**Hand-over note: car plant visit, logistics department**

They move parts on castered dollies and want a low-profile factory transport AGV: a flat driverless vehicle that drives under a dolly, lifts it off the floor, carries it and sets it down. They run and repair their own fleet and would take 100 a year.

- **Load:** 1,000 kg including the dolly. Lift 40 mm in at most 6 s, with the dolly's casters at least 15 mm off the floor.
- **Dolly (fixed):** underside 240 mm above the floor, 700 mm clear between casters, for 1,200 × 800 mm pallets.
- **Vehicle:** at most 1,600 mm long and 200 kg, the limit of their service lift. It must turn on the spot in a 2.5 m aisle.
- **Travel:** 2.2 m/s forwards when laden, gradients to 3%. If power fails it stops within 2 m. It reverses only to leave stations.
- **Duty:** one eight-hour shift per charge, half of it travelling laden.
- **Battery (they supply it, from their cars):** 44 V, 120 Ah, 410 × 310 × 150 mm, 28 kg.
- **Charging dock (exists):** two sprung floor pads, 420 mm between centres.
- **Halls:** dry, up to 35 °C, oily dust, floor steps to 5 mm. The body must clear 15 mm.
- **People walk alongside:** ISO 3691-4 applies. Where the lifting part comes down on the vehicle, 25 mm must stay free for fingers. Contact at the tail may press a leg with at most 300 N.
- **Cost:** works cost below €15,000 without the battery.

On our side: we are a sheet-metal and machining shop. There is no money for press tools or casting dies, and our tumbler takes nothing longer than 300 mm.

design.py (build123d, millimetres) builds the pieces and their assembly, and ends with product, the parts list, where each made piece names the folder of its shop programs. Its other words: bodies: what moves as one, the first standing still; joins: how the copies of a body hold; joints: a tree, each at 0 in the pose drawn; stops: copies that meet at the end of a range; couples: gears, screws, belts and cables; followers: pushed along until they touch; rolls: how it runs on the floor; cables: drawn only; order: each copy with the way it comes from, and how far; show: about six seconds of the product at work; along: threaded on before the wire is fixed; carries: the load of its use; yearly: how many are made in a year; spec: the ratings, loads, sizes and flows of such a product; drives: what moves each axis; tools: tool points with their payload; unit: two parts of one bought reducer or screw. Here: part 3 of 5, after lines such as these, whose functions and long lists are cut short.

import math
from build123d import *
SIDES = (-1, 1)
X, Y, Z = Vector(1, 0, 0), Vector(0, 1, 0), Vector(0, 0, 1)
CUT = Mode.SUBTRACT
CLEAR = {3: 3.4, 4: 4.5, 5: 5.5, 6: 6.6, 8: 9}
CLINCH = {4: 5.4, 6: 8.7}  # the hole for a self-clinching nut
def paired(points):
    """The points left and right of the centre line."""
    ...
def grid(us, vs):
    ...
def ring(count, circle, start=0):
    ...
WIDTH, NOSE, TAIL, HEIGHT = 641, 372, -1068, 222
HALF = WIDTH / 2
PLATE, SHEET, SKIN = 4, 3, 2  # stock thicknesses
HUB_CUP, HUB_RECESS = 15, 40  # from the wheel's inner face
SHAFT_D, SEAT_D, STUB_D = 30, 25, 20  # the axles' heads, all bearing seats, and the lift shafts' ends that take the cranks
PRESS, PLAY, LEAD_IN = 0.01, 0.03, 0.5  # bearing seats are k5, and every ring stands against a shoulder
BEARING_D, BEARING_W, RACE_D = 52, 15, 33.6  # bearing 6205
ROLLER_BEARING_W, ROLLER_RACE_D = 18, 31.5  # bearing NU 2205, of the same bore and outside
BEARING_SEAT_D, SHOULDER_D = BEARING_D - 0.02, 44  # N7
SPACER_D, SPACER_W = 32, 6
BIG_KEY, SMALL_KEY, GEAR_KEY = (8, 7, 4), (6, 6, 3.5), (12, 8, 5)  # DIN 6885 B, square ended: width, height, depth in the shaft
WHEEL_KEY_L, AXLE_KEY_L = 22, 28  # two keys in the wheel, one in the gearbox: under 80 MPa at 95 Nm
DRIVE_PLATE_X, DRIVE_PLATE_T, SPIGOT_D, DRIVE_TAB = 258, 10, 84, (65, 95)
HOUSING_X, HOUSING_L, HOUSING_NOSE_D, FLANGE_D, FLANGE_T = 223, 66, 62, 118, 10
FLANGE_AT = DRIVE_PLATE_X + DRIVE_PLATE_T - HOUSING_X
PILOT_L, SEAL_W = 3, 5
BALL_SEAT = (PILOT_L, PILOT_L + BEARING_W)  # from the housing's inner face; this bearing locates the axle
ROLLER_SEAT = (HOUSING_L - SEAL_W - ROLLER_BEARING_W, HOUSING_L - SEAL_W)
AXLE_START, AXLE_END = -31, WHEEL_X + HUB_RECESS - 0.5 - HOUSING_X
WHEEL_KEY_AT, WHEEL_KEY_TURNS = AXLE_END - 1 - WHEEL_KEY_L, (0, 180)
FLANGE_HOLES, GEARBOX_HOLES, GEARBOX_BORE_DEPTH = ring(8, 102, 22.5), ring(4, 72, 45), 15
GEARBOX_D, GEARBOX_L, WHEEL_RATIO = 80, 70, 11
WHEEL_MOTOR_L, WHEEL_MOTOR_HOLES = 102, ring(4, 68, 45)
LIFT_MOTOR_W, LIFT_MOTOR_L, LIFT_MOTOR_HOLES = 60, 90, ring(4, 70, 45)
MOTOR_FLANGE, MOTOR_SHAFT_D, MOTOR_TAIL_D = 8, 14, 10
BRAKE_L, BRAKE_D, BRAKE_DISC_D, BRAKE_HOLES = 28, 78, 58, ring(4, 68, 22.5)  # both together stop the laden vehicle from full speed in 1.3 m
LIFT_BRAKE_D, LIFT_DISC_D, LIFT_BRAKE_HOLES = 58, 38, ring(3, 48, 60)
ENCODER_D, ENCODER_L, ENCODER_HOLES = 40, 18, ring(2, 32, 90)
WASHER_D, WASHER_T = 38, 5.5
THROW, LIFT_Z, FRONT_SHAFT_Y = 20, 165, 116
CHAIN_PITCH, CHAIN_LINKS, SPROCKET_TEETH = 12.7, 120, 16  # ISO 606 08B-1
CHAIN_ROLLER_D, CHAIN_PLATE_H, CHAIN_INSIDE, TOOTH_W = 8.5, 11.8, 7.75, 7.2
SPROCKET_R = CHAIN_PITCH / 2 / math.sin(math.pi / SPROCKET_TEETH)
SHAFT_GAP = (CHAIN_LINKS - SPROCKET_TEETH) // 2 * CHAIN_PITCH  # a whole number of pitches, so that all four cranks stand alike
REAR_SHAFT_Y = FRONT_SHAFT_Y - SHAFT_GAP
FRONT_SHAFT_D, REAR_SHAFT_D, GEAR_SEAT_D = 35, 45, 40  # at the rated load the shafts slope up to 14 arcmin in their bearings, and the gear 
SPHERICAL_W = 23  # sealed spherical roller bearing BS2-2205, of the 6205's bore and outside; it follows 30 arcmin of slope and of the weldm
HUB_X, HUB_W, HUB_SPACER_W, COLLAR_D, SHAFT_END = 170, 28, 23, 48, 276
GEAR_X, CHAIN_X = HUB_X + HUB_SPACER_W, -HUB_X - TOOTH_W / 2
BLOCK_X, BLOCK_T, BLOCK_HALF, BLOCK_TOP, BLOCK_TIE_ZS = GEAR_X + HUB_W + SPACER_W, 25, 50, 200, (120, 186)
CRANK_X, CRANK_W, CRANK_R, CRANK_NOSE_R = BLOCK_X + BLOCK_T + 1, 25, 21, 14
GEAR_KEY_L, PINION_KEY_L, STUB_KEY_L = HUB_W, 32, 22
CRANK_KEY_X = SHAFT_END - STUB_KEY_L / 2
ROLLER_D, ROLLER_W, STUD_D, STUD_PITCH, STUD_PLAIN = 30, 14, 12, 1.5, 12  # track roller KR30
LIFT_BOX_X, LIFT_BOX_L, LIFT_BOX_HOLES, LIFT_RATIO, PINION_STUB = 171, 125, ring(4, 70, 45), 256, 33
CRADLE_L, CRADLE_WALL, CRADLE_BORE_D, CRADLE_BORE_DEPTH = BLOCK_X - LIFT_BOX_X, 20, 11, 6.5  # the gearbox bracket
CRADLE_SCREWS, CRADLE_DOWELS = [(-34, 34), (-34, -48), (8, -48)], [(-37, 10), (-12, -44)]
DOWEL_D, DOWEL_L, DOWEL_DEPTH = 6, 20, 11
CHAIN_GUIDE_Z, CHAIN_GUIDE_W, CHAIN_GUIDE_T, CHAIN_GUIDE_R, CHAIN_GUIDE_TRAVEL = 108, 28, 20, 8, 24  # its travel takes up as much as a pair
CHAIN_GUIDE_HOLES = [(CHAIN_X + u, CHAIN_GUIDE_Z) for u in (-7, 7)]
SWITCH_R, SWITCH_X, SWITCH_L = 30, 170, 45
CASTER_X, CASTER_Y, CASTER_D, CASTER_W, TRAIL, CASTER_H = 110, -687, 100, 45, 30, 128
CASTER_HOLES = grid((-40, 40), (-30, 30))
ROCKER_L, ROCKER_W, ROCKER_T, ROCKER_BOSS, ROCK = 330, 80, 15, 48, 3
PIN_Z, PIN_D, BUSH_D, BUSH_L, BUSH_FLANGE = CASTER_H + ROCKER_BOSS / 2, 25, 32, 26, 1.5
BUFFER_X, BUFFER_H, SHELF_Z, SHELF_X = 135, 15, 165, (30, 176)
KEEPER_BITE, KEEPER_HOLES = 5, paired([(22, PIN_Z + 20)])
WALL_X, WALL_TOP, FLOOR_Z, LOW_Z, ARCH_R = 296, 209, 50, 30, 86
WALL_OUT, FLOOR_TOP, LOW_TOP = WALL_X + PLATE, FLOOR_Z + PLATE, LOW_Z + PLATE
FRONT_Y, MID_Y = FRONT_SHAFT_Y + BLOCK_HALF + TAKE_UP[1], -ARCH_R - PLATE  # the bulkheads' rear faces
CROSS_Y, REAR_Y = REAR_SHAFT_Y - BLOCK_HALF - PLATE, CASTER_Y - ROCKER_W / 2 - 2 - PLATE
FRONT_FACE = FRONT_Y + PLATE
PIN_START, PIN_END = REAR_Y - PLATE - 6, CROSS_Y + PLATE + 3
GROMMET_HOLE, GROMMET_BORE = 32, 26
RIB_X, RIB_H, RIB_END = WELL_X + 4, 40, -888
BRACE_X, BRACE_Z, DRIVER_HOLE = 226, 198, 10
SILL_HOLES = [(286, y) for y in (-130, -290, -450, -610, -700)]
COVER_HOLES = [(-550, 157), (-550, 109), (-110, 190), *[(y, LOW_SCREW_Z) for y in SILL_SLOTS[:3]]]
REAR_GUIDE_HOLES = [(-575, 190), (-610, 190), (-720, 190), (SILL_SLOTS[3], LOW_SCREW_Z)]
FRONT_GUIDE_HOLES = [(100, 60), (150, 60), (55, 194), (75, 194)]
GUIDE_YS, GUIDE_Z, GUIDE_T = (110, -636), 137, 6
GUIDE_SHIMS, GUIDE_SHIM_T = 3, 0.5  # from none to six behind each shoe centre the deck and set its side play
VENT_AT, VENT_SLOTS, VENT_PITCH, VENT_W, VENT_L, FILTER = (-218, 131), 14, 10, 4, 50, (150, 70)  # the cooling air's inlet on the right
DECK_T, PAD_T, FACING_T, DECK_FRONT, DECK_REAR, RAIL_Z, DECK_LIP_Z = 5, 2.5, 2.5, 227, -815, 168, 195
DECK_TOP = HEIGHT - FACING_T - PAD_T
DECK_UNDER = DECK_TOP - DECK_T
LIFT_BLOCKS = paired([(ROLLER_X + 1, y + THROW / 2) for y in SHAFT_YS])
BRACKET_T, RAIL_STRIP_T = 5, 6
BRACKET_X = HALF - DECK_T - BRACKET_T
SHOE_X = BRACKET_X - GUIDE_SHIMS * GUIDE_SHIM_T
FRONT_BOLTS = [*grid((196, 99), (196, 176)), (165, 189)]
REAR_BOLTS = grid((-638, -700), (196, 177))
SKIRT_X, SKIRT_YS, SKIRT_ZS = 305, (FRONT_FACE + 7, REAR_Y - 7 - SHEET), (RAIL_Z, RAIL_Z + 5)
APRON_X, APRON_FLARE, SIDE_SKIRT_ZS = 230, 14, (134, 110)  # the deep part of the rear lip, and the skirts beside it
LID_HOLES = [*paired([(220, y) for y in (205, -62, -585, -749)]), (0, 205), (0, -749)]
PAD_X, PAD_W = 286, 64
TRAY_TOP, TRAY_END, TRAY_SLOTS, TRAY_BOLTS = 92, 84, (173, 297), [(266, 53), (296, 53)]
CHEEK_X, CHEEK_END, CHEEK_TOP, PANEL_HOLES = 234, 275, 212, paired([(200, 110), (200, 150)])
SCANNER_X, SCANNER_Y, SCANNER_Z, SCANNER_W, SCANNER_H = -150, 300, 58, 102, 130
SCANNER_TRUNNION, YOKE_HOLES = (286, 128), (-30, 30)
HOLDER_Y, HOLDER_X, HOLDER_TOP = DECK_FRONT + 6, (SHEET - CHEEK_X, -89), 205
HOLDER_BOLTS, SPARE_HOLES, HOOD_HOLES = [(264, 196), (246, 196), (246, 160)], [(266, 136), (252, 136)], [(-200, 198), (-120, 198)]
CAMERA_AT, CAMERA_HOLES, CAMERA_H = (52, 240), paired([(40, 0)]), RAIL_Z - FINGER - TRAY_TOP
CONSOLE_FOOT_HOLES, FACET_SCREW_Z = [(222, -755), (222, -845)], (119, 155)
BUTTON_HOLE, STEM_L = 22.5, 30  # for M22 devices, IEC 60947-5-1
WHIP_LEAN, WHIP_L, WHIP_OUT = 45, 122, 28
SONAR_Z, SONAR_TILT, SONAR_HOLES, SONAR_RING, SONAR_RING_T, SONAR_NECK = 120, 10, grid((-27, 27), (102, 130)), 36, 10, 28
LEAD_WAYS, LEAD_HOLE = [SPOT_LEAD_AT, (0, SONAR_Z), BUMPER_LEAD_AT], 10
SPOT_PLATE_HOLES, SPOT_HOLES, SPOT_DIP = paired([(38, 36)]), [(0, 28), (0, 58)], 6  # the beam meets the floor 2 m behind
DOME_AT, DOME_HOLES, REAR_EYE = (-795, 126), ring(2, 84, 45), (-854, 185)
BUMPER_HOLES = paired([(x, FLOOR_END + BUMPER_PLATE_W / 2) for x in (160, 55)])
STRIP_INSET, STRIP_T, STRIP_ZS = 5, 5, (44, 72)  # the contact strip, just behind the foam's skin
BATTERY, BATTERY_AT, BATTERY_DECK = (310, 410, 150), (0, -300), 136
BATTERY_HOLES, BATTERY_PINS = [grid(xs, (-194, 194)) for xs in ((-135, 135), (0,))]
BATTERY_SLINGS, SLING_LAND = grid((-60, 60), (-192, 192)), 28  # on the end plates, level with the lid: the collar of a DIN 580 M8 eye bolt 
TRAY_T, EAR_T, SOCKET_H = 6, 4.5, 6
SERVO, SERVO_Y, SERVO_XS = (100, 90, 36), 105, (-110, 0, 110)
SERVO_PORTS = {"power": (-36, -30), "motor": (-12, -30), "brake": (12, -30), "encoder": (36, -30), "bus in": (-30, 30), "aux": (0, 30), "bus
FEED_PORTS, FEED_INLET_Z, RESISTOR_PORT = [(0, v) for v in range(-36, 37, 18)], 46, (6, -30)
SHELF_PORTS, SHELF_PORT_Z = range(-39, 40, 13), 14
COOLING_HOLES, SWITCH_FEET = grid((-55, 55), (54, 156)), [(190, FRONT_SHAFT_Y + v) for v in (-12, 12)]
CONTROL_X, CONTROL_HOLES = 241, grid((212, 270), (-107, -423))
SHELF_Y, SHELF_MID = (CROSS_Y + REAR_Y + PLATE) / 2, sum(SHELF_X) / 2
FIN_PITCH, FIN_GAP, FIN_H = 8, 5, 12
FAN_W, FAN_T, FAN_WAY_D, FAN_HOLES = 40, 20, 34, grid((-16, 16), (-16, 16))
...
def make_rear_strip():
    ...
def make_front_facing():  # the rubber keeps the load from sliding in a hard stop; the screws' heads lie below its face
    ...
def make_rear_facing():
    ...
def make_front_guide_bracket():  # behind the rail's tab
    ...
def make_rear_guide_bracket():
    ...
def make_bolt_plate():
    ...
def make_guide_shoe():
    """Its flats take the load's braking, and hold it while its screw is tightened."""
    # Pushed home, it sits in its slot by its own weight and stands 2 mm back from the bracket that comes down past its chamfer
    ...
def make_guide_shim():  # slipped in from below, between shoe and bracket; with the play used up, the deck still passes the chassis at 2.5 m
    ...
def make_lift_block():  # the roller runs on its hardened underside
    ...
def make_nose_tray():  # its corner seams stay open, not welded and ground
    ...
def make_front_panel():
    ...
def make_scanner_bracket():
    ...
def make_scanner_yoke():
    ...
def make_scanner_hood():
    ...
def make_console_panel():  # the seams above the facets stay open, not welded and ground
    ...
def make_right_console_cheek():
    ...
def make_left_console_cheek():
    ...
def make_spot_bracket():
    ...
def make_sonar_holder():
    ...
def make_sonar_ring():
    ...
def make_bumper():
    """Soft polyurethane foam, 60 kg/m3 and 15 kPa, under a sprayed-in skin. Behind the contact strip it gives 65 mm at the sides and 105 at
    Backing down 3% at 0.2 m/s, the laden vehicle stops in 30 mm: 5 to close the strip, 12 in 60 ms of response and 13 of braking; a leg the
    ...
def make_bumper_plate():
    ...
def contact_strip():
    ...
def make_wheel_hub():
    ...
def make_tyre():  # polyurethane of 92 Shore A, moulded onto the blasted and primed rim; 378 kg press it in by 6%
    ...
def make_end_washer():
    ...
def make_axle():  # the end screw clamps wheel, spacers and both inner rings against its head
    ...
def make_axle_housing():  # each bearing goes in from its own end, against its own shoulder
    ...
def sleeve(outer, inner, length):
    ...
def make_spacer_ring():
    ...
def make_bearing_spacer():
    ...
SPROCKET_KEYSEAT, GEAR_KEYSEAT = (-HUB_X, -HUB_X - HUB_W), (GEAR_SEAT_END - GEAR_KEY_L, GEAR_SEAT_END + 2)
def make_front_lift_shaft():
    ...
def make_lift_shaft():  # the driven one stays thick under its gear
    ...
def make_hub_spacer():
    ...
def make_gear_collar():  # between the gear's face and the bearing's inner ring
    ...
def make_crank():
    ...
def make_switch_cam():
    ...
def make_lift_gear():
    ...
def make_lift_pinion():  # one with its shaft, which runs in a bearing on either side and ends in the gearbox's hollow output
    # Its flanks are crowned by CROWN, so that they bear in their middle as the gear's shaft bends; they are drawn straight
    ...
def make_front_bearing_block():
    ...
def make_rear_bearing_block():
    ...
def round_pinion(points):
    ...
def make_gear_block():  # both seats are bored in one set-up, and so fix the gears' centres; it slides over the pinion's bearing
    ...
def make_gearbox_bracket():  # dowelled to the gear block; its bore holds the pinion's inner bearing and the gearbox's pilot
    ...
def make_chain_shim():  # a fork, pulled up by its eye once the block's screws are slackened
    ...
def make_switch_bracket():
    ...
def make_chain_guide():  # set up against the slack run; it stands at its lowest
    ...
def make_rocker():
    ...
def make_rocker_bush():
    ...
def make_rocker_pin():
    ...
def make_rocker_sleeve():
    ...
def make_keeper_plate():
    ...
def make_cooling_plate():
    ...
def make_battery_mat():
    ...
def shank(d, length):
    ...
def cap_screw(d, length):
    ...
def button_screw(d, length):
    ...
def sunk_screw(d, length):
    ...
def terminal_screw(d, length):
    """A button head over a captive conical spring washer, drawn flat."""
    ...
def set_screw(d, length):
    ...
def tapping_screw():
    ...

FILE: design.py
def nut(d, flats, high):
    with BuildPart() as p:
        hexagon(flats, 0, high)
        turned([(d, 0), (flats, 0), (1.2 * flats, 0.15 * high), (1.2 * flats, 0.85 * high), (flats, high), (d, high)], Mode.INTERSECT)
    return p.part


def lock_nut(d, flats, high, overall):
    with BuildPart() as p:
        add(nut(d, flats, high))
        turned([(d, high), (flats - 0.5, high), (0.8 * flats, overall), (d, overall)])
    return p.part


def clinch_nut(d, across, high):
    with BuildPart() as p:
        turned([(d, high), (across, high), (across, 0), (CLINCH[d], 0), (CLINCH[d], -0.9), (d, -0.9)])
    return p.part


def loom_holder():
    with BuildPart() as p:
        block((-10, 10), (-4, 14), (0, 3), 2)
        block((-4, 4), (-4, 4), (3, LOOM_Z - FLOOR_TOP - LOOM_RING / 2 - 0.5))
        with Locations(place((0, 0, LOOM_Z - FLOOR_TOP), Y)):
            add(Pos(0, 0, -4) * tube(LOOM_RING + 4, LOOM_RING, 8))
    return p.part


def spacer_post(d, flats, high, stud):
    with BuildPart() as p:
        hexagon(flats, 0, high)
        rod(d, -stud, 0)
        bore(d, high - 2.5 * d, high)
    return p.part


def contact_post():
    with BuildPart() as p:
        hexagon(10, 0, CONTACT_POST_H)
        bore(6, 0, CONTACT_POST_H)
    return p.part


def dowel():
    with BuildPart() as p:
        turned([(0, 0), *chamfered(DOWEL_D, 0, DOWEL_L, -1), (0, DOWEL_L)])
    return p.part


def rubber_mount():
    with BuildPart() as p:
        turned([(0, MOUNT_H), (MOUNT_D, MOUNT_H), (MOUNT_D, 0), *shank(4, 6)])
        bore(4, MOUNT_H - 6, MOUNT_H)
    return p.part


def tube(outer, inner, high):
    with BuildPart() as p:
        rod(outer, 0, high)
        bore(inner, 0, high)
    return p.part


def roller_bearing_ring():
    """The outer ring with its rollers, which stand back from its faces."""
    w, rollers = ROLLER_BEARING_W, ROLLER_RACE_D + 0.05
    with BuildPart() as p:
        turned([*chamfered(BEARING_D, 0, w, -1), (42, w), (42, w - 3), (rollers, w - 3), (rollers, 3), (42, 3), (42, 0)])
    return p.part


def spherical_race(play=0):
    """Two rows of rollers lean against each other, and so hold the shaft both ways."""
    return [(ROLLER_RACE_D + play, 3), (ROLLER_RACE_D + 5 + play, SPHERICAL_W / 2), (ROLLER_RACE_D + play, SPHERICAL_W - 3)]


def spherical_inner_ring():
    with BuildPart() as p:
        turned([(ROLLER_RACE_D, 0), *spherical_race(), (ROLLER_RACE_D, SPHERICAL_W), *chamfered(SEAT_D, 0, SPHERICAL_W)[::-1]])
    return p.part


def spherical_outer_ring():  # with its rollers and seals
    w = SPHERICAL_W
    with BuildPart() as p:
        turned([*chamfered(BEARING_D, 0, w, -1), (42, w), (42, w - 3), *spherical_race(0.05)[::-1], (42, 3), (42, 0)])
    return p.part


def parallel_key(key, length):
    with BuildPart() as p:
        Box(length, *key[:2], align=(Align.MIN, Align.CENTER, Align.MIN))
    return p.part


def grommet(hole, inside, t, barb):
    lip = hole + 4
    with BuildPart() as p:
        turned([(inside, -2), (hole - 1, -2), (hole + barb, -0.5), (hole + barb, 0), (hole, 0), (hole, t), (lip, t), (lip, t + 2, 1.5), (inside, t + 2)])
    return p.part


def eye_bolt():  # DIN 580 M8
    with BuildPart() as p:
        turned([(0, 6), (15, 6), (20, 3), (20, 0), *shank(8, 13)])
        with Locations(place((0, 0, 18.5), X)):
            Torus(14, 4)
    return p.part


def buffer():
    with BuildPart() as p:
        turned([(0, BUFFER_H), (20, BUFFER_H, 3), (20, 0), *shank(6, 10)])
    return p.part


# ======== Bought drive units

def gearbox_housing(length, pilot, size, output_holes, motor_holes):
    """A planetary gearbox's case; its pilot stands against a bearing's outer ring."""
    spigot = BEARING_SEAT_D - PLAY
    with BuildPart() as p:
        turned([(SHOULDER_D, pilot), (spigot - 1, pilot), (spigot, pilot - LEAD_IN), (spigot, 0), (GEARBOX_D, 0), (GEARBOX_D, -length), (50, -length), (50, 3 - length),
                (20, 3 - length), (20, 6 - length), (30.1, 6 - length), (30.1, 22 - length), (60, 22 - length), (60, -14), (SHOULDER_D, -14)])
        bore(size[0], -13, 0, output_holes)
        bore(size[1], -length, 11 - length, motor_holes)
    return p.part


def planet_carrier(length, d, depth):
    with BuildPart() as p:
        turned([(0, 0), (SHOULDER_D - 0.1, 0), (SHOULDER_D - 0.1, -14.1), (59, -14.1), (59, -20), (40, -20), (40, -36), (26, -36), (26, 22.1 - length), (22, 22.1 - length), (22, 35 - length), (0, 35 - length)])
        keyed_bore(d, BIG_KEY, -depth - 1, 0)
    return p.part


def sun_shaft():
    with BuildPart() as p:
        turned([(0, 34), (12, 34), (12, 21.9), (30, 21.9), (30, 6.1), (MOTOR_SHAFT_D, 6.1), (MOTOR_SHAFT_D, 19), (0, 19)])
    return p.part


def motor_room(length, core, brake_holes):
    """The rotor's room, the pilot and the brake's seat of a servo motor."""
    rod(50 - PLAY, 0, 2.5)
    turned([(0, 3), (MOTOR_SHAFT_D + 0.1, 3), (MOTOR_SHAFT_D + 0.1, -14), (core + 1, -14), (core + 1, 14 - length), (MOTOR_TAIL_D + 0.1, 14 - length), (MOTOR_TAIL_D + 0.1, -length), (0, -length)], CUT)
    bore(4, -length, 9 - length, brake_holes)


def wheel_motor_stator():
    with BuildPart() as p:
        rod(GEARBOX_D, -WHEEL_MOTOR_L, 0)
        bore(14, -WHEEL_MOTOR_L, -MOTOR_FLANGE, [(1.06 * u, 1.06 * v) for u, v in WHEEL_MOTOR_HOLES])
        bore(CLEAR[5], -MOTOR_FLANGE, 0, WHEEL_MOTOR_HOLES)
        block((33, 41), (-20, 20), (-90, -64), mode=CUT)
        block((33, 39), (-9, 9), (-86, -68), 2)
        motor_room(WHEEL_MOTOR_L, 44, BRAKE_HOLES)
    return p.part


def lift_motor_stator():
    half = LIFT_MOTOR_W / 2
    with BuildPart() as p:
        block((-half, half), (-half, half), (-LIFT_MOTOR_L, 0), 3)
        bore(13, -LIFT_MOTOR_L, -MOTOR_FLANGE, [(1.06 * u, 1.06 * v) for u, v in LIFT_MOTOR_HOLES])
        bore(CLEAR[4], -MOTOR_FLANGE, 0, LIFT_MOTOR_HOLES)
        block((half - 3, half + 8), (-9, 9), (-82, -64), 2)
        motor_room(LIFT_MOTOR_L, 34, LIFT_BRAKE_HOLES)
    return p.part


def motor_rotor(length, core):
    end = -length - BRAKE_L - ENCODER_L + 5
    with BuildPart() as p:
        turned([(0, 18), (MOTOR_SHAFT_D - 1, 18), (MOTOR_SHAFT_D + PRESS, 17), (MOTOR_SHAFT_D + PRESS, -14.1), (core, -14.1), (core, 14.1 - length),
                (MOTOR_TAIL_D + PRESS, 14.1 - length), (MOTOR_TAIL_D + PRESS, end + 1), (MOTOR_TAIL_D - 1, end), (0, end)])
    return p.part


def brake_body(d, disc, screw_holes):
    with BuildPart() as p:
        turned([(12, 0), (d, 0), (d, -BRAKE_L), (12, -BRAKE_L), (12, -11), (disc + 1, -11), (disc + 1, -3), (12, -3)])
        block((d / 2 - 4, d / 2 + 2), (-5, 5), (-22, -12), 1)
        bore(CLEAR[4], -BRAKE_L, 0, screw_holes)
        bore(3, -BRAKE_L, 9 - BRAKE_L, ENCODER_HOLES)
    return p.part


def encoder_case():
    with BuildPart() as p:
        turned([(12, 0), (ENCODER_D, 0), (ENCODER_D, 1 - ENCODER_L), (ENCODER_D - 2, -ENCODER_L), (0, -ENCODER_L), (0, -14), (25, -14), (25, -3), (12, -3)])
        block((ENCODER_D / 2 - 6, ENCODER_D / 2 + 6), (-10, 10), (-14, -4), 1)  # one socket for both of its outputs
        bore(CLEAR[3], -ENCODER_L, 0, ENCODER_HOLES)
    return p.part


def roller_stud():
    with BuildPart() as p:
        turned([(0, ROLLER_W + 1.6), (21, ROLLER_W + 1.6), (21, ROLLER_W + 1.1), (16, ROLLER_W + 1.1), (16, 0.9), (21, 0.9), (21, 0),
                (STUD_D - 0.02, 0), (STUD_D - 0.02, -STUD_PLAIN), (STUD_D, -STUD_PLAIN), *shank(STUD_D, CRANK_W)[1:]])
        hexagon(6, ROLLER_W - 3, ROLLER_W + 2, CUT)
    return p.part


def sprocket():
    with BuildPart() as p:
        rod(69.5, 0, TOOTH_W)
        bore(CHAIN_ROLLER_D + 0.2, 0, TOOTH_W, ring(SPROCKET_TEETH, 2 * SPROCKET_R))
        rod(50, 0, HUB_W)
        keyed_bore(SEAT_D, BIG_KEY, 0, HUB_W)
    return p.part


def chain():
    """x runs up, y from the front shaft to the rear."""
    # The links are drawn as two standing bands, with the rollers of the straight runs
    rollers = [(s * SPROCKET_R, k * CHAIN_PITCH) for s in SIDES for k in range(3, round(SHAFT_GAP / CHAIN_PITCH) - 2)]
    with BuildPart() as p:
        for s in SIDES:
            with BuildSketch(Plane.XY.offset(s * CHAIN_INSIDE / 2)):
                with Locations((0, SHAFT_GAP / 2)):
                    SlotCenterToCenter(SHAFT_GAP, 2 * SPROCKET_R + CHAIN_PLATE_H, rotation=90)
                    SlotCenterToCenter(SHAFT_GAP, 2 * SPROCKET_R - CHAIN_PLATE_H, rotation=90, mode=CUT)
            extrude(amount=s * 3.2)
        rod(CHAIN_ROLLER_D, -CHAIN_INSIDE / 2, CHAIN_INSIDE / 2, rollers)
    return p.part


def end_switch():
    with BuildPart() as p:
        turned([(0, 0), (11, 0), (12, -0.5), (12, 5 - SWITCH_L), (9, 5 - SWITCH_L), (9, -SWITCH_L), (0, -SWITCH_L)])
    return p.part


def caster_plate():
    with BuildPart() as p:
        block((-50, 50), (-40, 40), (-4, 0), 8)
        turned([(0, -4), (66, -4), (66, -9), (24, -9), (24, -17.1), (44, -17.1), (44, -20), (0, -20)])
        bore(CLEAR[8], -4, 0, CASTER_HOLES)
    return p.part

def caster_fork():
    axle, half = (-TRAIL, CASTER_D / 2 - CASTER_H), CASTER_W / 2 + 0.5
    with BuildPart() as p:
        turned([(24.1, -9.1), (72, -9.1, 3), (72, -22), (50, -22), (50, -17), (24.1, -17)])
        for s in SIDES:
            with BuildSketch(Plane.YZ.offset(s * half)):
                shape([(22, -18), (-24, -18), (axle[0] - 17, axle[1] - 14, 12), (axle[0] + 12, axle[1] - 14, 12)])
            extrude(amount=s * 4)
        with Locations(place((0, *axle), X)):
            Cylinder(6, 2 * half + 16)
    return p.part


def caster_wheel():  # its crowned tread swivels on a short patch
    w, crown, slope = CASTER_W / 2, 80, math.radians(12)
    peak = CASTER_D + 2 * crown * (1 / math.cos(slope) - 1)
    rim = peak - 2 * w * math.tan(slope)
    with BuildPart() as p:
        turned([(12.1, -w - 0.4), (28, -w - 0.4), (32, 5 - w), (72, 5 - w), (76, -w), (rim, -w, 4), (peak, 0, crown), (rim, w, 4), (76, w), (72, w - 5), (32, w - 5), (28, w + 0.4), (12.1, w + 0.4)])
    return p.part


# ======== Bought electrics


def unit(size, sockets=(), fins=0):
    """A case with two screw ears and keyed sockets on top."""
    w, l, h = size
    with BuildPart() as p:
        block((-w / 2, w / 2), (-l / 2, l / 2), (0, h), 3)
        block((-min(w / 2 - 3, 10), min(w / 2 - 3, 10)), (-l / 2 - 11, l / 2 + 11), (0, EAR_T), 3)
        bore(CLEAR[4], 0, EAR_T, ears(size))
        for k in range(fins):
            for s in SIDES:
                block((s * (w / 2 - 3), s * (w / 2 + 1)), (-l, l), (6 + 5 * k, 8.5 + 5 * k), mode=CUT)
        for x, y in sockets:
            block((x - 9, x + 9), (y - 6, y + 6), (h, h + SOCKET_H), 1)
    return p.part


def shelf_unit(size, side):
    """A flat case with fins along the cooling air's way, a row of sockets on the outer end and one on the inner."""
    w, l, h = size
    with BuildPart() as p:
        add(unit(size))
        with Locations((0, 0, h - FIN_H / 2)), GridLocations(FIN_PITCH, 0, w // FIN_PITCH - 1, 1):
            Box(FIN_GAP, l, FIN_H, mode=CUT)
        for s, y in [(-side, 0), *[(side, y) for y in SHELF_PORTS]]:
            block((s * w / 2, s * (w / 2 + SOCKET_H)), (y - 5, y + 5), (SHELF_PORT_Z - 6, SHELF_PORT_Z + 6))
    return p.part


def fan():  # frame and impeller are drawn as one
    half = FAN_W / 2
    with BuildPart() as p:
        block((-half, half), (-half, half), (0, FAN_T), 3)
        bore(FAN_W - 3, 0, FAN_T)
        bore(CLEAR[3], 0, FAN_T, FAN_HOLES)
        rod(18, 0, FAN_T - 1)
        block((-half, half), (-1, 1), (0, 2))
        block((-1, 1), (-half, half), (0, 2))
        with Locations(*[Rot(0, 0, turn) * Pos(12.5, 0, 11) * Rot(40, 0, 0) for turn in range(0, 360, 72)]):
            Box(10, 13, 1)
    return p.part


def filter_mat():
    with BuildPart() as p:
        Box(*FILTER, PLATE, align=(Align.CENTER, Align.CENTER, Align.MAX))
    return p.part


def power_block():
    with BuildPart() as p:
        add(unit(POWER_BLOCK, FEED_PORTS))
        block((-10, 10), (-POWER_BLOCK[1] / 2 - 2, POWER_BLOCK[1] / 2 + 2), (FEED_INLET_Z - 8, FEED_INLET_Z + 8))  # plus comes in at one end, minus at the other
    return p.part


def stud_unit(size, span, high):
    """A case with two M6 terminals."""
    terminals = poles(span)
    with BuildPart() as p:
        add(unit(size))
        rod(15, size[2], high, terminals)
        block((-6, 6), (-span / 2, span / 2), (size[2] + 2, high - 2))
        bore(6, high - 12, high, terminals)
    return p.part


def isolator():  # its grip stands upright for on; turned level for off, it is padlocked to the lug. Switch and knob are drawn as one
    half, top = ISOLATOR_W / 2, HALF - WALL_OUT - 0.5
    with BuildPart() as p:
        block((-half, half), (-half, half), (0, PLATE), 5)
        bore(CLEAR[4], 0, PLATE, ISOLATOR_HOLES)
        rod(ISOLATOR_D, 6 - ISOLATOR_L, 0)
        rod(15, -ISOLATOR_L, 6 - ISOLATOR_L, ISOLATOR_POLES)
        bore(6, -ISOLATOR_L, 12 - ISOLATOR_L, ISOLATOR_POLES)
        rod(KNOB_D, PLATE, 8)
        block((-4, 4), (1 - KNOB_D / 2, KNOB_D / 2 - 1), (8, top), 2)
        block((5, 16), (-7.5, -4.5), (8, top), 1)
        drill([place((-4, 10.5, 14), -X), place((10.5, -7.5, 14), -Y)], 6, 8)
    return p.part


def contactor():
    terminals = paired([(CONTACTOR_SPAN / 2, 0)])
    with BuildPart() as p:
        turned([(0, 0), (44, 0), (44, TERMINAL_H - 4, 3), (0, TERMINAL_H - 4)])
        block((-CONTACTOR_EARS / 2 - 6, CONTACTOR_EARS / 2 + 6), (-8, 8), (0, EAR_T), 5)
        rod(14, TERMINAL_H - 4, TERMINAL_H, terminals)
        bore(6, TERMINAL_H - 12, TERMINAL_H, terminals)
        bore(CLEAR[4], 0, EAR_T, paired([(CONTACTOR_EARS / 2, 0)]))
    return p.part


BATTERY_POLES = {"plus": (-1, -171, 43), "minus": (1, -171, 23), "sense": (1, -130, 60)}  # side, and where on it


def battery_cells():
    w, l, h = BATTERY
    with BuildPart() as p:
        block((-w / 2, w / 2), (-l / 2, l / 2), (0, BATTERY_DECK), 6)
        for s, k in grid(SIDES, range(-5, 6)):  # the joints between the twelve cells
            block((s * (w / 2 - 1.5), s * w), (29 * k - 1, 29 * k + 1), (30, h), mode=CUT)
        for s, y, z in BATTERY_POLES.values():
            block((s * w / 2, s * (w / 2 + SOCKET_H)), (y - 12, y + 12), (z - 10, z + 10))
        for s in SIDES:  # the end plates hold the lid
            block((-85, 85), (s * (l / 2 - SLING_LAND + 4), s * l / 2), (BATTERY_DECK, h - 6))
            block((-85, 85), (s * (l / 2 - SLING_LAND), s * l / 2), (h - 6, h))
        bore(CLEAR[6], 0, BATTERY_DECK, BATTERY_HOLES)
        bore(8, h - 16, h, BATTERY_SLINGS)  # for eye bolts, by which it is hoisted
        with Locations(*on_z(0, BATTERY_PINS, -1)):  # it settles over the heads of the mat's screws
            CounterSinkHole(3.75, 5.5, 6, 90)
    return p.part


def battery_lid():
    w, l, h = BATTERY
    end = l / 2 - SLING_LAND
    with BuildPart() as p:
        block((3 - w / 2, w / 2 - 3), (-end - 4, end + 4), (BATTERY_DECK, h), 8)
        for s in SIDES:
            block((-w / 2, w / 2), (s * end, s * l / 2), (h - 6, h), mode=CUT)
        for x in (-95, 0, 95):
            block((x - 12, x + 12), (8 - end, end - 8), (h - 3, h), 4, CUT)
    return p.part


# ======== Bought sensors, lamps and buttons

def scanner_base():
    r = SCANNER_W / 2

    def plan(inset):
        return outline([(inset - r, inset - r, 5), (r - inset, inset - r, 5), (r - inset, r - inset, r - inset - 0.5), (inset - r, r - inset, r - inset - 0.5)])

    with BuildPart() as p:
        for inset, low, high in ((0, 0, 73), (0.6, 73, 74), (0, 74, 94)):  # case, seam and lid
            extrude(Pos(0, 0, low) * plan(inset), high - low, dir=Z)
        with BuildSketch(Plane.XZ.offset(-r - 0.5)):  # the display, with its five lamps and its digit
            shape([(-16, 70, 1), (-16, 43, 3), (0, 36, 20), (16, 43, 3), (16, 70, 1)])
        extrude(amount=8)
        drill(on_y(r + 0.5, [*grid((-10, 0, 10), (63,)), *paired([(10, 50)])], 1), 6, 0.6)
        block((-3.5, 3.5), (r - 0.3, r + 0.5), (43, 55), mode=CUT)
        block((-5, 5), (r - 4, r + 1), (76, 94), 0.8)  # the head's clip
        block((-12, 12), (-r - SOCKET_H, -r), (4, 22))
        drill(on_sides(r, [(SCANNER_TRUNNION[0] - SCANNER_Y, SCANNER_TRUNNION[1] - SCANNER_Z)]), 5, 10)
    return p.part


def scanner_head():
    with BuildPart() as p:
        turned([(0, 94), (96, 94), (96, 98), (72, 100), (90, 122), (94, 122), (94, SCANNER_H, 3), (0, SCANNER_H)])
        rod(4.5, 98, 101, ring(4, 89, 45))  # the window's screws
    return p.part


def camera():
    with BuildPart() as p:
        with BuildSketch(Plane.YZ):
            shape([(-36, 0), (36, 0), (36, 36, 2), (4, CAMERA_H, 3), (-36, CAMERA_H, 3)])
        extrude(amount=62, both=True)
        drill(on_y(36, [(x, 19) for x in (-38, -10, 14, 38)], 1), 11, 1.5)
        with Locations(*on_sides(62, [(-24, 8)])):
            Cylinder(3, 4)  # the case's screws
        for s in SIDES:
            block((s * 61.4, s * 62), (25, 26), (0, CAMERA_H), mode=CUT)  # the bezel's seam
        rod(14, -8, 0)
        bore(5, 0, 9, CAMERA_HOLES)
    return p.part


def panel_device(head):
    """A bezel on the M22 stem that carries the contacts and the plug."""
    with BuildPart() as p:
        turned([*head, (22, 0), (22, -16), (20, -17), (20, -STEM_L), (0, -STEM_L)])
    return p.part


def reset_button():
    with BuildPart() as p:
        add(panel_device([(0, 4), (29, 4), (29, 0)]))
        block((-15, 15), (-15, 15), (0, 4), 2)
    return p.part


def lens_rings(z, *diameters):
    """V grooves in a lens's flat top, from the outside in."""
    return [corner for d in diameters for corner in ((d + 2, z), (d, z - 0.6), (d - 2, z))]


def bead(d, z):
    """The foot by which a lens is held in its base."""
    return [(0, z - 4), (d, z - 4), (d, z - 2), (d - 4, z - 2), (d - 4, z)]


def cap(profile):
    with BuildPart() as p:
        turned(profile)
    return p.part


def panel_nut():
    return nut(22, 26, 5)


def antenna():
    lean = Vector(math.cos(math.radians(WHIP_LEAN)), math.sin(math.radians(WHIP_LEAN)), 0)
    with BuildPart() as p:
        turned([(0, WHIP_OUT + 4), (10, WHIP_OUT + 4, 3), (10, 0), (6, 0), (6, -12), (0, -12)])
        with Locations(place((0, 0, WHIP_OUT - 1), lean)):
            Cone(4.6, 4, WHIP_L / 2, align=(Align.CENTER, Align.CENTER, Align.MIN))
            Cone(3.9, 2.8, WHIP_L, align=(Align.CENTER, Align.CENTER, Align.MIN))
    return p.part


def spot_lamp():
    with BuildPart() as p:
        with BuildSketch(Plane.YZ):
            shape([(3, 0), (86, 0), (82, 45, 4), (8, 28, 3)])
        extrude(amount=22, both=True)
        with BuildSketch(Plane.XZ):
            shape(symmetric([(22, 0), (22, 14), (10, 46)]))
        extrude(amount=-100, mode=Mode.INTERSECT)
        with Locations(*on_sides(21, [(14, 8), (36, 6)])):
            Cylinder(3, 4)  # the case's screws
        drill([Pos(0, 92, 18) * Rot(-90 - SONAR_TILT - SPOT_DIP, 0, 0)], 24, 15)  # the lens, which looks down at the floor
        bore(4, 0, 9, SPOT_HOLES)
    return p.part


def dome_base():
    with BuildPart() as p:
        block((-44, 44), (-44, 44), (0, 22), 8)
        turned([(0, 22), (87, 22), (86, 36), (0, 36)])
        for s in SIDES:
            with BuildSketch(Plane.XZ.offset(s * 44)):
                SlotOverall(36, 22)  # a notch for a side lead
            extrude(amount=-s * 6, mode=CUT)
        bore(7, 19, 22, ring(4, 100, 45))  # the cover's screws lie in the corners
        rod(5.5, 19, 21, ring(4, 100, 45))
        rod(12, -8, 0)
        bore(4, 0, 9, DOME_HOLES)
    return p.part


# ======== Fasteners: where each screw's head bears. All but the terminals' and those in plastics are set with thread locker.

DRIVE_FLANGE = FLANGE_AT + FLANGE_T
GEAR_BLOCK_FACE, GUIDE_PINS = BLOCKS[3] * Pos(0, 0, BLOCK_T), [(y, GUIDE_Z) for y in GUIDE_YS]
SMALL_WASHERS = [*on_y(MID_Y - CHAIN_GUIDE_T, CHAIN_GUIDE_HOLES, -1), *on_sides(WALL_OUT + SKIN, COVER_HOLES[:1])]
GUIDE_WASHERS = on_sides(HALF - DECK_T, GUIDE_PINS[1:])
SMALL_WASHER_T, GUIDE_WASHER_T = 0.8, 1.6
SCREWS = {
    "Flange screw": ("ISO4762", 8, 20, within(HOUSINGS, DRIVE_FLANGE, FLANGE_HOLES)),
    "Gearbox screw": ("ISO4762", 5, 50, within(HOUSINGS, DRIVE_FLANGE - GEARBOX_BORE_DEPTH, GEARBOX_HOLES)),
    "Wheel motor screw": ("ISO4762", 5, 16, within(WHEEL_MOTORS, -MOTOR_FLANGE, WHEEL_MOTOR_HOLES, -1)),
    "Lift motor screw": ("ISO4762", 4, 16, within([LIFT_MOTOR], -MOTOR_FLANGE, LIFT_MOTOR_HOLES, -1)),
    "Lift gearbox screw": ("ISO4762", 6, 25, within([LIFT_BOX], CRADLE_WALL - CRADLE_BORE_DEPTH, LIFT_BOX_HOLES)),
    "Bracket screw": ("ISO4762", 8, 40, within([GEAR_BLOCK_FACE], 0, round_pinion(CRADLE_SCREWS))),
    "Brake screw": ("ISO4762", 4, 35, [*within(BRAKES[:2], -BRAKE_L, BRAKE_HOLES, -1), *within(BRAKES[2:], -BRAKE_L, LIFT_BRAKE_HOLES, -1)]),
    "Encoder screw": ("ISO4762", 3, 25, within(ENCODERS, -ENCODER_L, ENCODER_HOLES, -1)),
    "End screw": ("ISO10642", 8, 20, within(WHEELS, HUB_RECESS + WASHER_T)),
    "Crank screw": ("ISO4026", 5, 8, [c * place((keyway_top(STUB_D, SMALL_KEY) - 0.3 + 8, 0, CRANK_KEY_X - CRANK_X), X) for c in CRANKS]),
    "Block screw": ("ISO7380", 8, 16, [*on_z(LOW_Z, FRONT_BLOCK_FEET, -1), *on_z(FLOOR_Z, REAR_BLOCK_FEET, -1), *on_y(CROSS_Y, BLOCK_TIES, -1)]),
    "Shim screw": ("ISO7380", 8, 25, on_y(FRONT_FACE, BLOCK_TIES, 1)),
    "Chain guide screw": ("ISO4762", 4, 25, within(SMALL_WASHERS[:2], SMALL_WASHER_T)),
    "Caster screw": ("ISO4762", 8, 16, within(CASTERS, -4, CASTER_HOLES, -1)),
    "Keeper screw": ("ISO7380", 4, 8, on_y(REAR_Y - PLATE, KEEPER_HOLES, -1)),
    "Battery screw": ("ISO4762", 6, 150, on_z(BATTERY_Z + BATTERY_DECK, BATTERY_FEET)),
    "Bumper screw": ("ISO7380", 6, 12, on_z(FLOOR_Z, BUMPER_HOLES, -1)),
    "Sill screw": ("ISO7380", 4, 8, on_z(FLOOR_Z - SHEET, paired(SILL_HOLES), -1)),
    "Side cover screw": ("ISO7380", 4, 6, on_sides(WALL_OUT + SKIN, COVER_HOLES[1:])),
    "Cover corner screw": ("ISO7380", 4, 8, within(SMALL_WASHERS[2:], SMALL_WASHER_T)),
    "Guide plate screw": ("ISO10642", 4, 10, on_sides(WALL_OUT + GUIDE_T, [*REAR_GUIDE_HOLES, *FRONT_GUIDE_HOLES])),
    "Front rail screw": ("ISO7380", 6, 10, on_sides(HALF, FRONT_BOLTS)),
    "Rear rail screw": ("ISO7380", 6, 12, on_sides(HALF + SKIN, REAR_BOLTS)),
    "Front guide screw": ("ISO4762", 6, 12, on_sides(HALF - DECK_T, GUIDE_PINS[:1])),
    "Guide screw": ("ISO4762", 6, 14, within(GUIDE_WASHERS, GUIDE_WASHER_T)),
    "Lift block screw": ("ISO10642", 6, 16, on_z(DECK_TOP, LIFT_BLOCK_BOLTS)),
    "Pad screw": ("ISO7380", 4, 8, on_z(DECK_TOP + PAD_T, [*PAD_BOLTS["front pad"], *PAD_BOLTS["rear pad"]])),
    "Cover screw": ("ISO7380", 4, 8, on_z(DECK_TOP + PAD_T, [*LID_HOLES, *PAD_BOLTS["middle strip"], *PAD_BOLTS["rear strip"]])),
    "Tray screw": ("ISO7380", 6, 12, on_y(NOSE, paired(TRAY_BOLTS), 1)),
    "Panel screw": ("ISO7380", 6, 12, [*on_y(FRONT_FACE + SHEET, PANEL_HOLES, 1), *on_sides(CHEEK_X, HOLDER_BOLTS)[:3], *on_z(FLOOR_Z, paired(CONSOLE_FOOT_HOLES), -1)]),
    "Yoke screw": ("ISO7380", 5, 12, on_y(HOLDER_Y + 2 * SHEET, YOKE_BOLTS, 1)),
    "Sensor screw": ("ISO7380", 5, 12, [*[Pos(SCANNER_X, 0, 0) * q for q in on_sides(SCANNER_W / 2 + SHEET, [SCANNER_TRUNNION])], *within([CAMERA], -PLATE, CAMERA_HOLES, -1)]),
    "Hood screw": ("TAPPING", 2.9, 9.5, on_y(HOLDER_Y, HOOD_HOLES, -1)),
    "Sonar screw": ("TAPPING", 2.9, 9.5, [SONAR * at for at in SONAR_SIDE_SCREWS]),
    "Foot screw": ("ISO7380", 4, 8, on_z(LOW_TOP + SHEET, SWITCH_FEET)),
    "Facet screw": ("ISO10642", 4, 8, FACET_SCREWS),
    "Console screw": ("ISO7380", 4, 10, [*on_face(FACE, SONAR_HOLES, 5), *on_face(SLOPE, SPOT_PLATE_HOLES, SHEET), *within([SPOT], -SHEET, SPOT_HOLES, -1), *within(DOMES, -SHEET, DOME_HOLES, -1)]),
    "Unit screw": ("ISO4762", 4, 10, [*on_z(LOW_TOP + TRAY_T + EAR_T, SERVO_EARS), *on_z(FLOOR_TOP + TRAY_T + EAR_T, [*CONTROL_EARS, *POWER_EARS]), *on_z(FLOOR_TOP + EAR_T, FLOOR_EARS),
                                      *on_z(LOW_TOP + EAR_T, BAY_EARS), *on_z(SHELF_TRAY_Z + PLATE + EAR_T, SHELF_EARS)]),
    "Carrier screw": ("ISO4762", 4, 10, [*on_z(LOW_TOP + TRAY_T, COOLING_HOLES), *on_z(FLOOR_TOP + TRAY_T, CONTROL_HOLES), *on_z(COVER_Z + SHEET, POWER_POSTS), *on_z(BATTERY_Z, MAT_HOLES)]),
    "Mount screw": ("ISO4762", 4, 8, on_z(SHELF_TRAY_Z + PLATE, MOUNTS)),
    "Terminal screw": ("TERMINAL", 6, 12, [*on_z(TERMINAL_Z + SHEET, [(BUS_X, y) for y in BUS_YS]), *on_z(TERMINAL_Z, [FUSE_IN, *[(LOAD_X, y) for y in BUS_YS[1:]]]),
                                           *within([ISOLATOR_PLACE], -ISOLATOR_L, ISOLATOR_POLES, -1), *within([SHUNT_PLACE], SHUNT_H, poles(SHUNT_SPAN)), *within(CONTACTS, CONTACT_POST_H)]),
    "Contact screw": ("ISO10642", 6, 16, within(CONTACTS, -CONTACT_T, way=-1)),
    "Contact block screw": ("ISO10642", 4, 16, within(CONTACTS, -CONTACT_T, CONTACT_HOLES, -1)),
    "Insulator screw": ("ISO4762", 4, 16, on_z(FLOOR_TOP, spots(CONTACTS, CONTACT_BLOCK_HOLES))),
    "Board screw": ("ISO7380", 3, 6, [*on_z(BOARD_Z + BOARD[2], BOARD_MIDDLE), *on_z(BOARD_COVER_Z + SKIN, BOARD_CORNERS)]),
    "Isolator screw": ("ISO7380", 4, 8, within([ISOLATOR_PLACE], PLATE, ISOLATOR_HOLES)),
    "Fan screw": ("ISO4762", 3, 25, on_y(CROSS_Y + PLATE + FAN_T, FAN_BOLTS, 1)),
}


def screws(name):
    standard, d, length, places = SCREWS[name]
    screw = tapping_screw() if standard == "TAPPING" else {"ISO4762": cap_screw, "ISO7380": button_screw, "ISO10642": sunk_screw, "ISO4026": set_screw, "TERMINAL": terminal_screw}[standard](d, length)
    return copies(screw, places)


def copies(piece, places):
    return [at * piece for at in places]


def both_sides(x, t):
    """Places of a flat plate whose inner face stands x from the centre line."""
    return [Pos(-x - t, 0, 0), Pos(x, 0, 0)]


PAD_PLACES = [Pos(2 - PAD_X, 0, DECK_TOP), Pos(PAD_X, 0, DECK_TOP)]
INNER_HUBS, OUTER_HUBS = on_shafts(HUB_X), on_shafts(GEAR_X)  # the two places on each end of a lift shaft

if __name__ == "__main__":
    assembly = Compound(children=[
        Pos(0, 0, LOW_Z) * make_drive_floor(),  # Drive floor-1
        Pos(0, 0, FLOOR_Z) * make_floor_plate(),  # Floor plate-1
        Pos(0, FRONT_Y, 0) * make_front_bulkhead(),  # Front bulkhead-1
        Pos(0, MID_Y, 0) * make_middle_bulkhead(),  # Middle bulkhead-1
        Pos(0, CROSS_Y, 0) * make_caster_bulkhead(),  # Caster bulkhead-1
        Pos(0, REAR_Y, 0) * make_rear_bulkhead(),  # Rear bulkhead-1
        *copies(make_side_wall(), both_sides(WALL_X, PLATE)),  # Side wall
        *copies(make_drive_plate(), both_sides(DRIVE_PLATE_X, DRIVE_PLATE_T)),  # Drive plate
        *copies(make_stop_shelf(), [place((s * SHELF_MID, SHELF_Y, SHELF_Z), Z, X * s) for s in SIDES]),  # Stop shelf
        *copies(make_bay_brace(), on_z(BRACE_Z, paired([((BRACE_X + WALL_X) / 2, SHELF_Y)]))),  # Bay brace
        *copies(make_tail_rib(), both_sides(RIB_X, PLATE)),  # Tail rib
        make_left_nose_arm(),  # Left nose arm-1
        make_right_nose_arm(),  # Right nose arm-1
        *copies(grommet(GROMMET_HOLE, GROMMET_BORE, PLATE, 4), GROMMETS),  # Grommet
        *copies(loom_holder(), LOOM_HOLDERS),  # Loom holder
        *copies(clinch_nut(6, 11, 4), sum(BIG_CLINCHED.values(), [])),  # Big clinch nut
        *copies(clinch_nut(4, 7.9, 2), sum(SMALL_CLINCHED.values(), [])),  # Small clinch nut
        Pos(-WALL_OUT - SKIN, 0, 0) * make_side_cover(),  # Side cover-1
        Pos(WALL_OUT, 0, 0) * make_right_side_cover(),  # Right side cover-1
        on_sides(WALL_OUT, [VENT_AT])[1] * filter_mat(),  # Filter mat-1
        *copies(make_front_guide_plate(), both_sides(WALL_OUT, GUIDE_T)),  # Front guide plate
        *copies(make_rear_guide_plate(), both_sides(WALL_OUT, GUIDE_T)),  # Rear guide plate
        *copies(tube(9, 4.3, SMALL_WASHER_T), SMALL_WASHERS),  # Small washer
        make_left_sill(),  # Left sill-1
        make_right_sill(),  # Right sill-1

        *copies(make_wheel_hub(), WHEELS),  # Wheel hub
        *copies(make_tyre(), WHEELS),  # Tyre
        *copies(make_end_washer(), within(WHEELS, HUB_RECESS)),  # End washer
        *copies(make_axle(), HOUSINGS),  # Axle
        *copies(make_axle_housing(), HOUSINGS),  # Axle housing
        *copies(sleeve(RACE_D, SEAT_D, BEARING_W), BEARINGS),  # Bearing inner ring
        *copies(sleeve(BEARING_D, RACE_D + 0.6, BEARING_W), BEARINGS),  # Bearing outer ring
        *copies(make_bearing_spacer(), within(HOUSINGS, BALL_SEAT[1])),  # Bearing spacer
        *copies(sleeve(ROLLER_RACE_D, SEAT_D, ROLLER_BEARING_W), within(HOUSINGS, ROLLER_SEAT[0])),  # Roller bearing inner ring
        *copies(roller_bearing_ring(), within(HOUSINGS, ROLLER_SEAT[0])),  # Roller bearing outer ring
        *copies(make_spacer_ring(), [*within(HOUSINGS, ROLLER_SEAT[1]), *within(OUTER_HUBS[:3], HUB_W)]),  # Spacer ring
        *copies(tube(BEARING_SEAT_D + 0.2, SPACER_D - 0.4, SEAL_W), within(HOUSINGS, ROLLER_SEAT[1])),  # Shaft seal
        *copies(parallel_key(BIG_KEY, WHEEL_KEY_L), key_in(HOUSINGS, SEAT_D, BIG_KEY, WHEEL_KEY_AT, WHEEL_KEY_TURNS)),  # Wheel key
        *copies(parallel_key(BIG_KEY, AXLE_KEY_L), key_in(HOUSINGS, SHAFT_D, BIG_KEY, AXLE_START)),  # Axle key
        *copies(gearbox_housing(GEARBOX_L, PILOT_L, (5, 5), GEARBOX_HOLES, WHEEL_MOTOR_HOLES), HOUSINGS),  # Wheel gearbox
        *copies(planet_carrier(GEARBOX_L, SHAFT_D, -AXLE_START), HOUSINGS),  # Planet carrier
        *copies(sun_shaft(), WHEEL_MOTORS),  # Sun shaft
        *copies(wheel_motor_stator(), WHEEL_MOTORS),  # Wheel motor stator
        *copies(motor_rotor(WHEEL_MOTOR_L, 44), WHEEL_MOTORS),  # Wheel motor rotor

        *copies(brake_body(BRAKE_D, BRAKE_DISC_D, BRAKE_HOLES), BRAKES[:2]),  # Brake
        *copies(tube(BRAKE_DISC_D, MOTOR_TAIL_D, 7.6), within(BRAKES[:2], -10.8)),  # Brake disc
        *copies(encoder_case(), ENCODERS),  # Encoder
        *copies(tube(24, MOTOR_TAIL_D, 8), within(ENCODERS, -11.5)),  # Encoder disc

        place((0, FRONT_SHAFT_Y, LIFT_Z), X, Z) * make_front_lift_shaft(),  # Front lift shaft-1
        place((0, REAR_SHAFT_Y, LIFT_Z), X, Z) * make_lift_shaft(),  # Lift shaft-1
        *copies(spherical_inner_ring(), BLOCKS),  # Spherical bearing inner ring
        *copies(spherical_outer_ring(), BLOCKS),  # Spherical bearing outer ring
        *copies(make_front_bearing_block(), BLOCKS[:2]),  # Front bearing block
        BLOCKS[2] * make_rear_bearing_block(),  # Rear bearing block-1
        BLOCKS[3] * make_gear_block(),  # Gear block-1
        *copies(make_chain_shim(), SHIM_PLACES),  # Chain shim
        *copies(make_crank(), CRANKS),  # Crank
        *copies(roller_stud(), ROLLERS),  # Roller stud
        *copies(tube(ROLLER_D, 16.1, ROLLER_W), within(ROLLERS, 1)),  # Roller
        *copies(parallel_key(SMALL_KEY, STUB_KEY_L), key_in(on_shafts(SHAFT_END - STUB_KEY_L), STUB_D, SMALL_KEY)),  # Stub key
        *copies(parallel_key(BIG_KEY, HUB_W), key_in([INNER_HUBS[0], OUTER_HUBS[1], INNER_HUBS[2]], SEAT_D, BIG_KEY)),  # Lift key
        *copies(parallel_key(GEAR_KEY, GEAR_KEY_L), key_in(on_shafts(GEAR_KEYSEAT[0])[3:], GEAR_SEAT_D, GEAR_KEY)),  # Gear key
        *copies(parallel_key(BIG_KEY, PINION_KEY_L), key_in([PINION], SEAT_D, BIG_KEY, -PINION_STUB)),  # Pinion key
        *copies(make_hub_spacer(), [at * Pos(0, 0, z) for at, z in zip(INNER_HUBS, (HUB_W, 0, HUB_W))]),  # Hub spacer
        *copies(sprocket(), INNER_HUBS[::2]),  # Sprocket
        OUTER_HUBS[1] * make_switch_cam(),  # Switch cam-1
        OUTER_HUBS[3] * make_lift_gear(),  # Lift gear-1
        OUTER_HUBS[3] * Pos(0, 0, HUB_W) * make_gear_collar(),  # Gear collar-1
        PINION * make_lift_pinion(),  # Lift pinion-1
        place((CHAIN_X, FRONT_SHAFT_Y, LIFT_Z), X, Z) * chain(),  # Chain-1
        Pos(0, MID_Y, 0) * make_chain_guide(),  # Chain guide-1
        LIFT_BOX * make_gearbox_bracket(),  # Gearbox bracket-1
        *copies(dowel(), within([LIFT_BOX], CRADLE_L - DOWEL_L / 2, CRADLE_DOWELS)),  # Dowel
        LIFT_BOX * gearbox_housing(LIFT_BOX_L, PINION_SEATS[0][0] - 0.3, (6, 4), LIFT_BOX_HOLES, LIFT_MOTOR_HOLES),  # Lift gearbox-1
        PINION * planet_carrier(LIFT_BOX_L, SEAT_D, PINION_STUB),  # Lift carrier-1
        LIFT_MOTOR * sun_shaft(),  # Lift sun shaft-1
        LIFT_MOTOR * lift_motor_stator(),  # Lift motor stator-1
        LIFT_MOTOR * motor_rotor(LIFT_MOTOR_L, 34),  # Lift motor rotor-1
        BRAKES[2] * brake_body(LIFT_BRAKE_D, LIFT_DISC_D, LIFT_BRAKE_HOLES),  # Lift brake-1
        BRAKES[2] * Pos(0, 0, -10.8) * tube(LIFT_DISC_D, MOTOR_TAIL_D, 7.6),  # Lift brake disc-1
        make_switch_bracket(),  # Switch bracket-1
        *copies(end_switch(), SWITCHES),  # End switch
        *copies(nut(12, 18, 6), [*within(SWITCHES, SWITCH_X + SHEET + 2 - GEAR_X), *within(SWITCHES, SWITCH_X + 2 - GEAR_X, way=-1)]),  # Switch nut

        make_deck_frame(),  # Deck frame-1
        *copies(make_rail_strip(), both_sides(HALF - DECK_T - RAIL_STRIP_T, RAIL_STRIP_T)),  # Rail strip
        Pos(0, SKIRT_YS[0], 0) * make_front_skirt(),  # Front skirt-1
        Pos(0, SKIRT_YS[1], 0) * make_rear_skirt(),  # Rear skirt-1
        *copies(make_side_skirt(), both_sides(APRON_X - SHEET, SHEET)),  # Side skirt
        *copies(make_pad_ledge(), PAD_PLACES),  # Pad ledge
        Pos(0, 0, DECK_TOP) * make_deck_cover(),  # Deck cover-1
        Pos(0, 0, DECK_TOP) * make_cover_stiffener(),  # Cover stiffener-1
        *copies(make_front_pad(), PAD_PLACES),  # Front pad
        *copies(make_middle_strip(), PAD_PLACES),  # Middle strip
        *copies(make_rear_pad(), PAD_PLACES),  # Rear pad
        *copies(make_rear_strip(), PAD_PLACES),  # Rear strip
        *copies(make_front_facing(), within(PAD_PLACES, PAD_T)),  # Front facing
        *copies(make_rear_facing(), within(PAD_PLACES, PAD_T)),  # Rear facing
        *copies(make_front_guide_bracket(), both_sides(BRACKET_X, BRACKET_T)),  # Front guide bracket
        *copies(make_rear_guide_bracket(), both_sides(BRACKET_X, BRACKET_T)),  # Rear guide bracket
        *copies(make_bolt_plate(), both_sides(HALF, SKIN)),  # Bolt plate
        *copies(make_guide_shoe(), on_sides(SHOE_X, GUIDE_PINS)),  # Guide shoe
        *copies(make_guide_shim(), [at for k in range(GUIDE_SHIMS) for at in on_sides(SHOE_X + k * GUIDE_SHIM_T, GUIDE_PINS)]),  # Guide shim
        *copies(tube(12, 6.4, GUIDE_WASHER_T), GUIDE_WASHERS),  # Guide washer
        *copies(make_lift_block(), on_z(DECK_UNDER, LIFT_BLOCKS)),  # Lift block

        Pos(0, CASTER_Y, CASTER_H) * make_rocker(),  # Rocker-1
        *copies(make_rocker_bush(), [place((0, CASTER_Y + s * ROCKER_W / 2, PIN_Z), Y * s) for s in SIDES]),  # Rocker bush
        place((0, PIN_START, PIN_Z), Y, Z) * make_rocker_pin(),  # Rocker pin-1
        place((0, CROSS_Y, PIN_Z), -Y) * make_rocker_sleeve(),  # Rocker sleeve-1
        Pos(0, REAR_Y, 0) * make_keeper_plate(),  # Keeper plate-1
        *copies(buffer(), on_z(CASTER_H + ROCKER_T, paired([(BUFFER_X, CASTER_Y)]))),  # Buffer
        *copies(caster_plate(), CASTERS),  # Caster plate
        *copies(caster_fork(), CASTERS),  # Caster fork
        *copies(caster_wheel(), [place((s * CASTER_X, CASTER_Y - TRAIL, CASTER_D / 2), X) for s in SIDES]),  # Caster wheel

        make_nose_tray(),  # Nose tray-1
        make_front_panel(),  # Front panel-1
        make_scanner_bracket(),  # Scanner bracket-1
        Pos(SCANNER_X, HOLDER_Y + SHEET, SCANNER_TRUNNION[1]) * make_scanner_yoke(),  # Scanner yoke-1
        *copies(lock_nut(5, 8, 4.7, 6.2), on_y(HOLDER_Y, YOKE_BOLTS, -1)),  # Yoke nut
        make_scanner_hood(),  # Scanner hood-1
        SCANNER * scanner_base(),  # Scanner-1
        SCANNER * scanner_head(),  # Scanner head-1
        CAMERA * camera(),  # Camera-1
        RESCUE * panel_device([(0, 3), (18, 3), (18, 9), (28, 9, 1), (28, 0)]),  # Rescue socket-1
        FRONT_SPOT * panel_device([(0, -3), (18, -3), (18, 2), (28, 2), (30, 1), (30, 0)]),  # Front spot-1
        FRONT_SPOT * cap([(0, -3), (17.5, -3), (17.5, 1, 1), (0, 2)]),  # Front spot lens-1
        SOUNDER * panel_device([(0, 6), (10, 6), (10, 12), (29, 12, 2), (30, 0)]),  # Sounder-1

        make_console_panel(),  # Console panel-1
        *copies(grommet(LEAD_HOLE, 6, SHEET, 0.8), on_face(FACE, LEAD_WAYS, -SHEET)),  # Lead grommet
        make_left_console_cheek(),  # Left console cheek-1
        make_right_console_cheek(),  # Right console cheek-1
        make_bumper(),  # Bumper-1
        Pos(0, 0, FLOOR_TOP) * make_bumper_plate(),  # Bumper plate-1
        Pos(0, 0, STRIP_ZS[0]) * contact_strip(),  # Contact strip-1
        SLOPE.location * make_spot_bracket(),  # Spot bracket-1
        SPOT * spot_lamp(),  # Spot lamp-1
        SONAR_MOUNT * make_sonar_holder(),  # Sonar holder-1
        SONAR * make_sonar_ring(),  # Sonar ring-1
        SONAR * cap([(0, SONAR_NECK), (30, SONAR_NECK), (30, -17), (26, -18), (0, -18)]),  # Sonar-1
        SONAR * cap([(0, SONAR_NECK), (40, SONAR_NECK), (47, 33), (47, 61, 3), (36, 61), (36, 58), (0, 58)]),  # Sonar head-1
        SONAR * cap([(0, 58), (35.5, 58), (35.5, 61.5, 1), (0, 61.5)]),  # Sonar face-1
        *copies(nut(30, 36, 5), [SONAR, *within([SONAR], -SONAR_RING_T, way=-1)]),  # Sonar nut
        *copies(panel_device([*bead(44, 13), (55, 13), (58, 10), (58, 0)]), LAMPS),  # Lamp base
        *copies(cap([*bead(44, 13), (46, 13), (45, 22.5, 3), *lens_rings(22.5, 30, 14), (5, 22.5), (5, 21), (0, 21)]), LAMPS),  # Lamp lens
        *copies(panel_device([(0, 4), (24, 4), (24, 7), (29, 7, 1), (30, 0)]), BUTTONS[:3]),  # Button
        BUTTONS[3] * reset_button(),  # Reset button-1
        *[at * cap([(0, 4), (23.5, 4), (23.5, 8.5, 1.5), (0, 9)]) for at in BUTTONS[:1]],  # Green cap
        *[at * cap([(0, 4), (23.5, 4), (23.5, 8.5, 1.5), (0, 9)]) for at in BUTTONS[1:2]],  # Red cap
        *[at * cap([(0, 4), (23.5, 4), (23.5, 8.5, 1.5), (0, 9)]) for at in BUTTONS[2:3]],  # Blue cap
        *[at * cap([(0, 4), (29, 4), (29, 8.5, 1.5), (0, 9)]) for at in BUTTONS[3:]],  # Yellow cap
        *copies(panel_device([(0, 6), (29, 6), (29, 0)]), STOPS),  # Stop button
        STOPS[0] * cap([(0, 6), (28, 6), (28, 28), (40, 32), (40, 42, 5), (0, 45)]),  # Rear stop knob-1
        *copies(cap([(0, 6), (26, 6), (30, 10), (30, 21, 3), (0, 22)]), STOPS[1:]),  # Front stop knob
        BEACON * panel_device([*bead(58, 15), (68, 15, 1), (68, 0)]),  # Beacon base-1
        BEACON * cap([*bead(58, 15), (65, 15), (62, 37, 5), *lens_rings(37, 44, 28, 12), (0, 37)]),  # Beacon lens-1
        *copies(panel_nut(), [*within(CONSOLE_DEVICES, -SHEET, way=-1), *within(TRAY_DEVICES, -PLATE, way=-1), *within([RESCUE], -SHEET, way=-1), *within([FRONT_SPOT, SOUNDER], -PLATE, way=-1)]),  # Panel nut
        ANTENNA * antenna(),  # Antenna-1
        *copies(dome_base(), DOMES),  # Dome base
        *copies(cap([(0, 36), (85, 36), (85, 80, 41), (0, 80)]), DOMES),  # Dome
        *copies(eye_bolt(), [at * Rot(0, 0, turn) for at, turn in zip(EYES, (0, 0, 70, 110))]),  # Eye bolt
        *copies(tube(24, 8.4, 2), within(EYES, -SHEET, way=-1)),  # Eye washer
        *copies(nut(8, 13, 6.8), within(EYES, -SHEET - 2, way=-1)),  # Eye nut
        *copies(nut(6, 10, 5.2), within([ANTENNA], -SHEET, way=-1)),  # Small nut

        Pos(0, 0, FLOOR_TOP) * make_battery_mat(),  # Battery mat-1
        Pos(*BATTERY_AT, BATTERY_Z) * battery_cells(),  # Battery-1
        Pos(*BATTERY_AT, BATTERY_Z) * battery_lid(),  # Battery lid-1
        Pos(0, 0, LOW_TOP) * make_cooling_plate(),  # Cooling plate-1
        *copies(unit(SERVO, SERVO_PORTS.values(), 5), SERVOS),  # Servo drive
        POWER_BLOCK_AT * power_block(),  # Power block-1
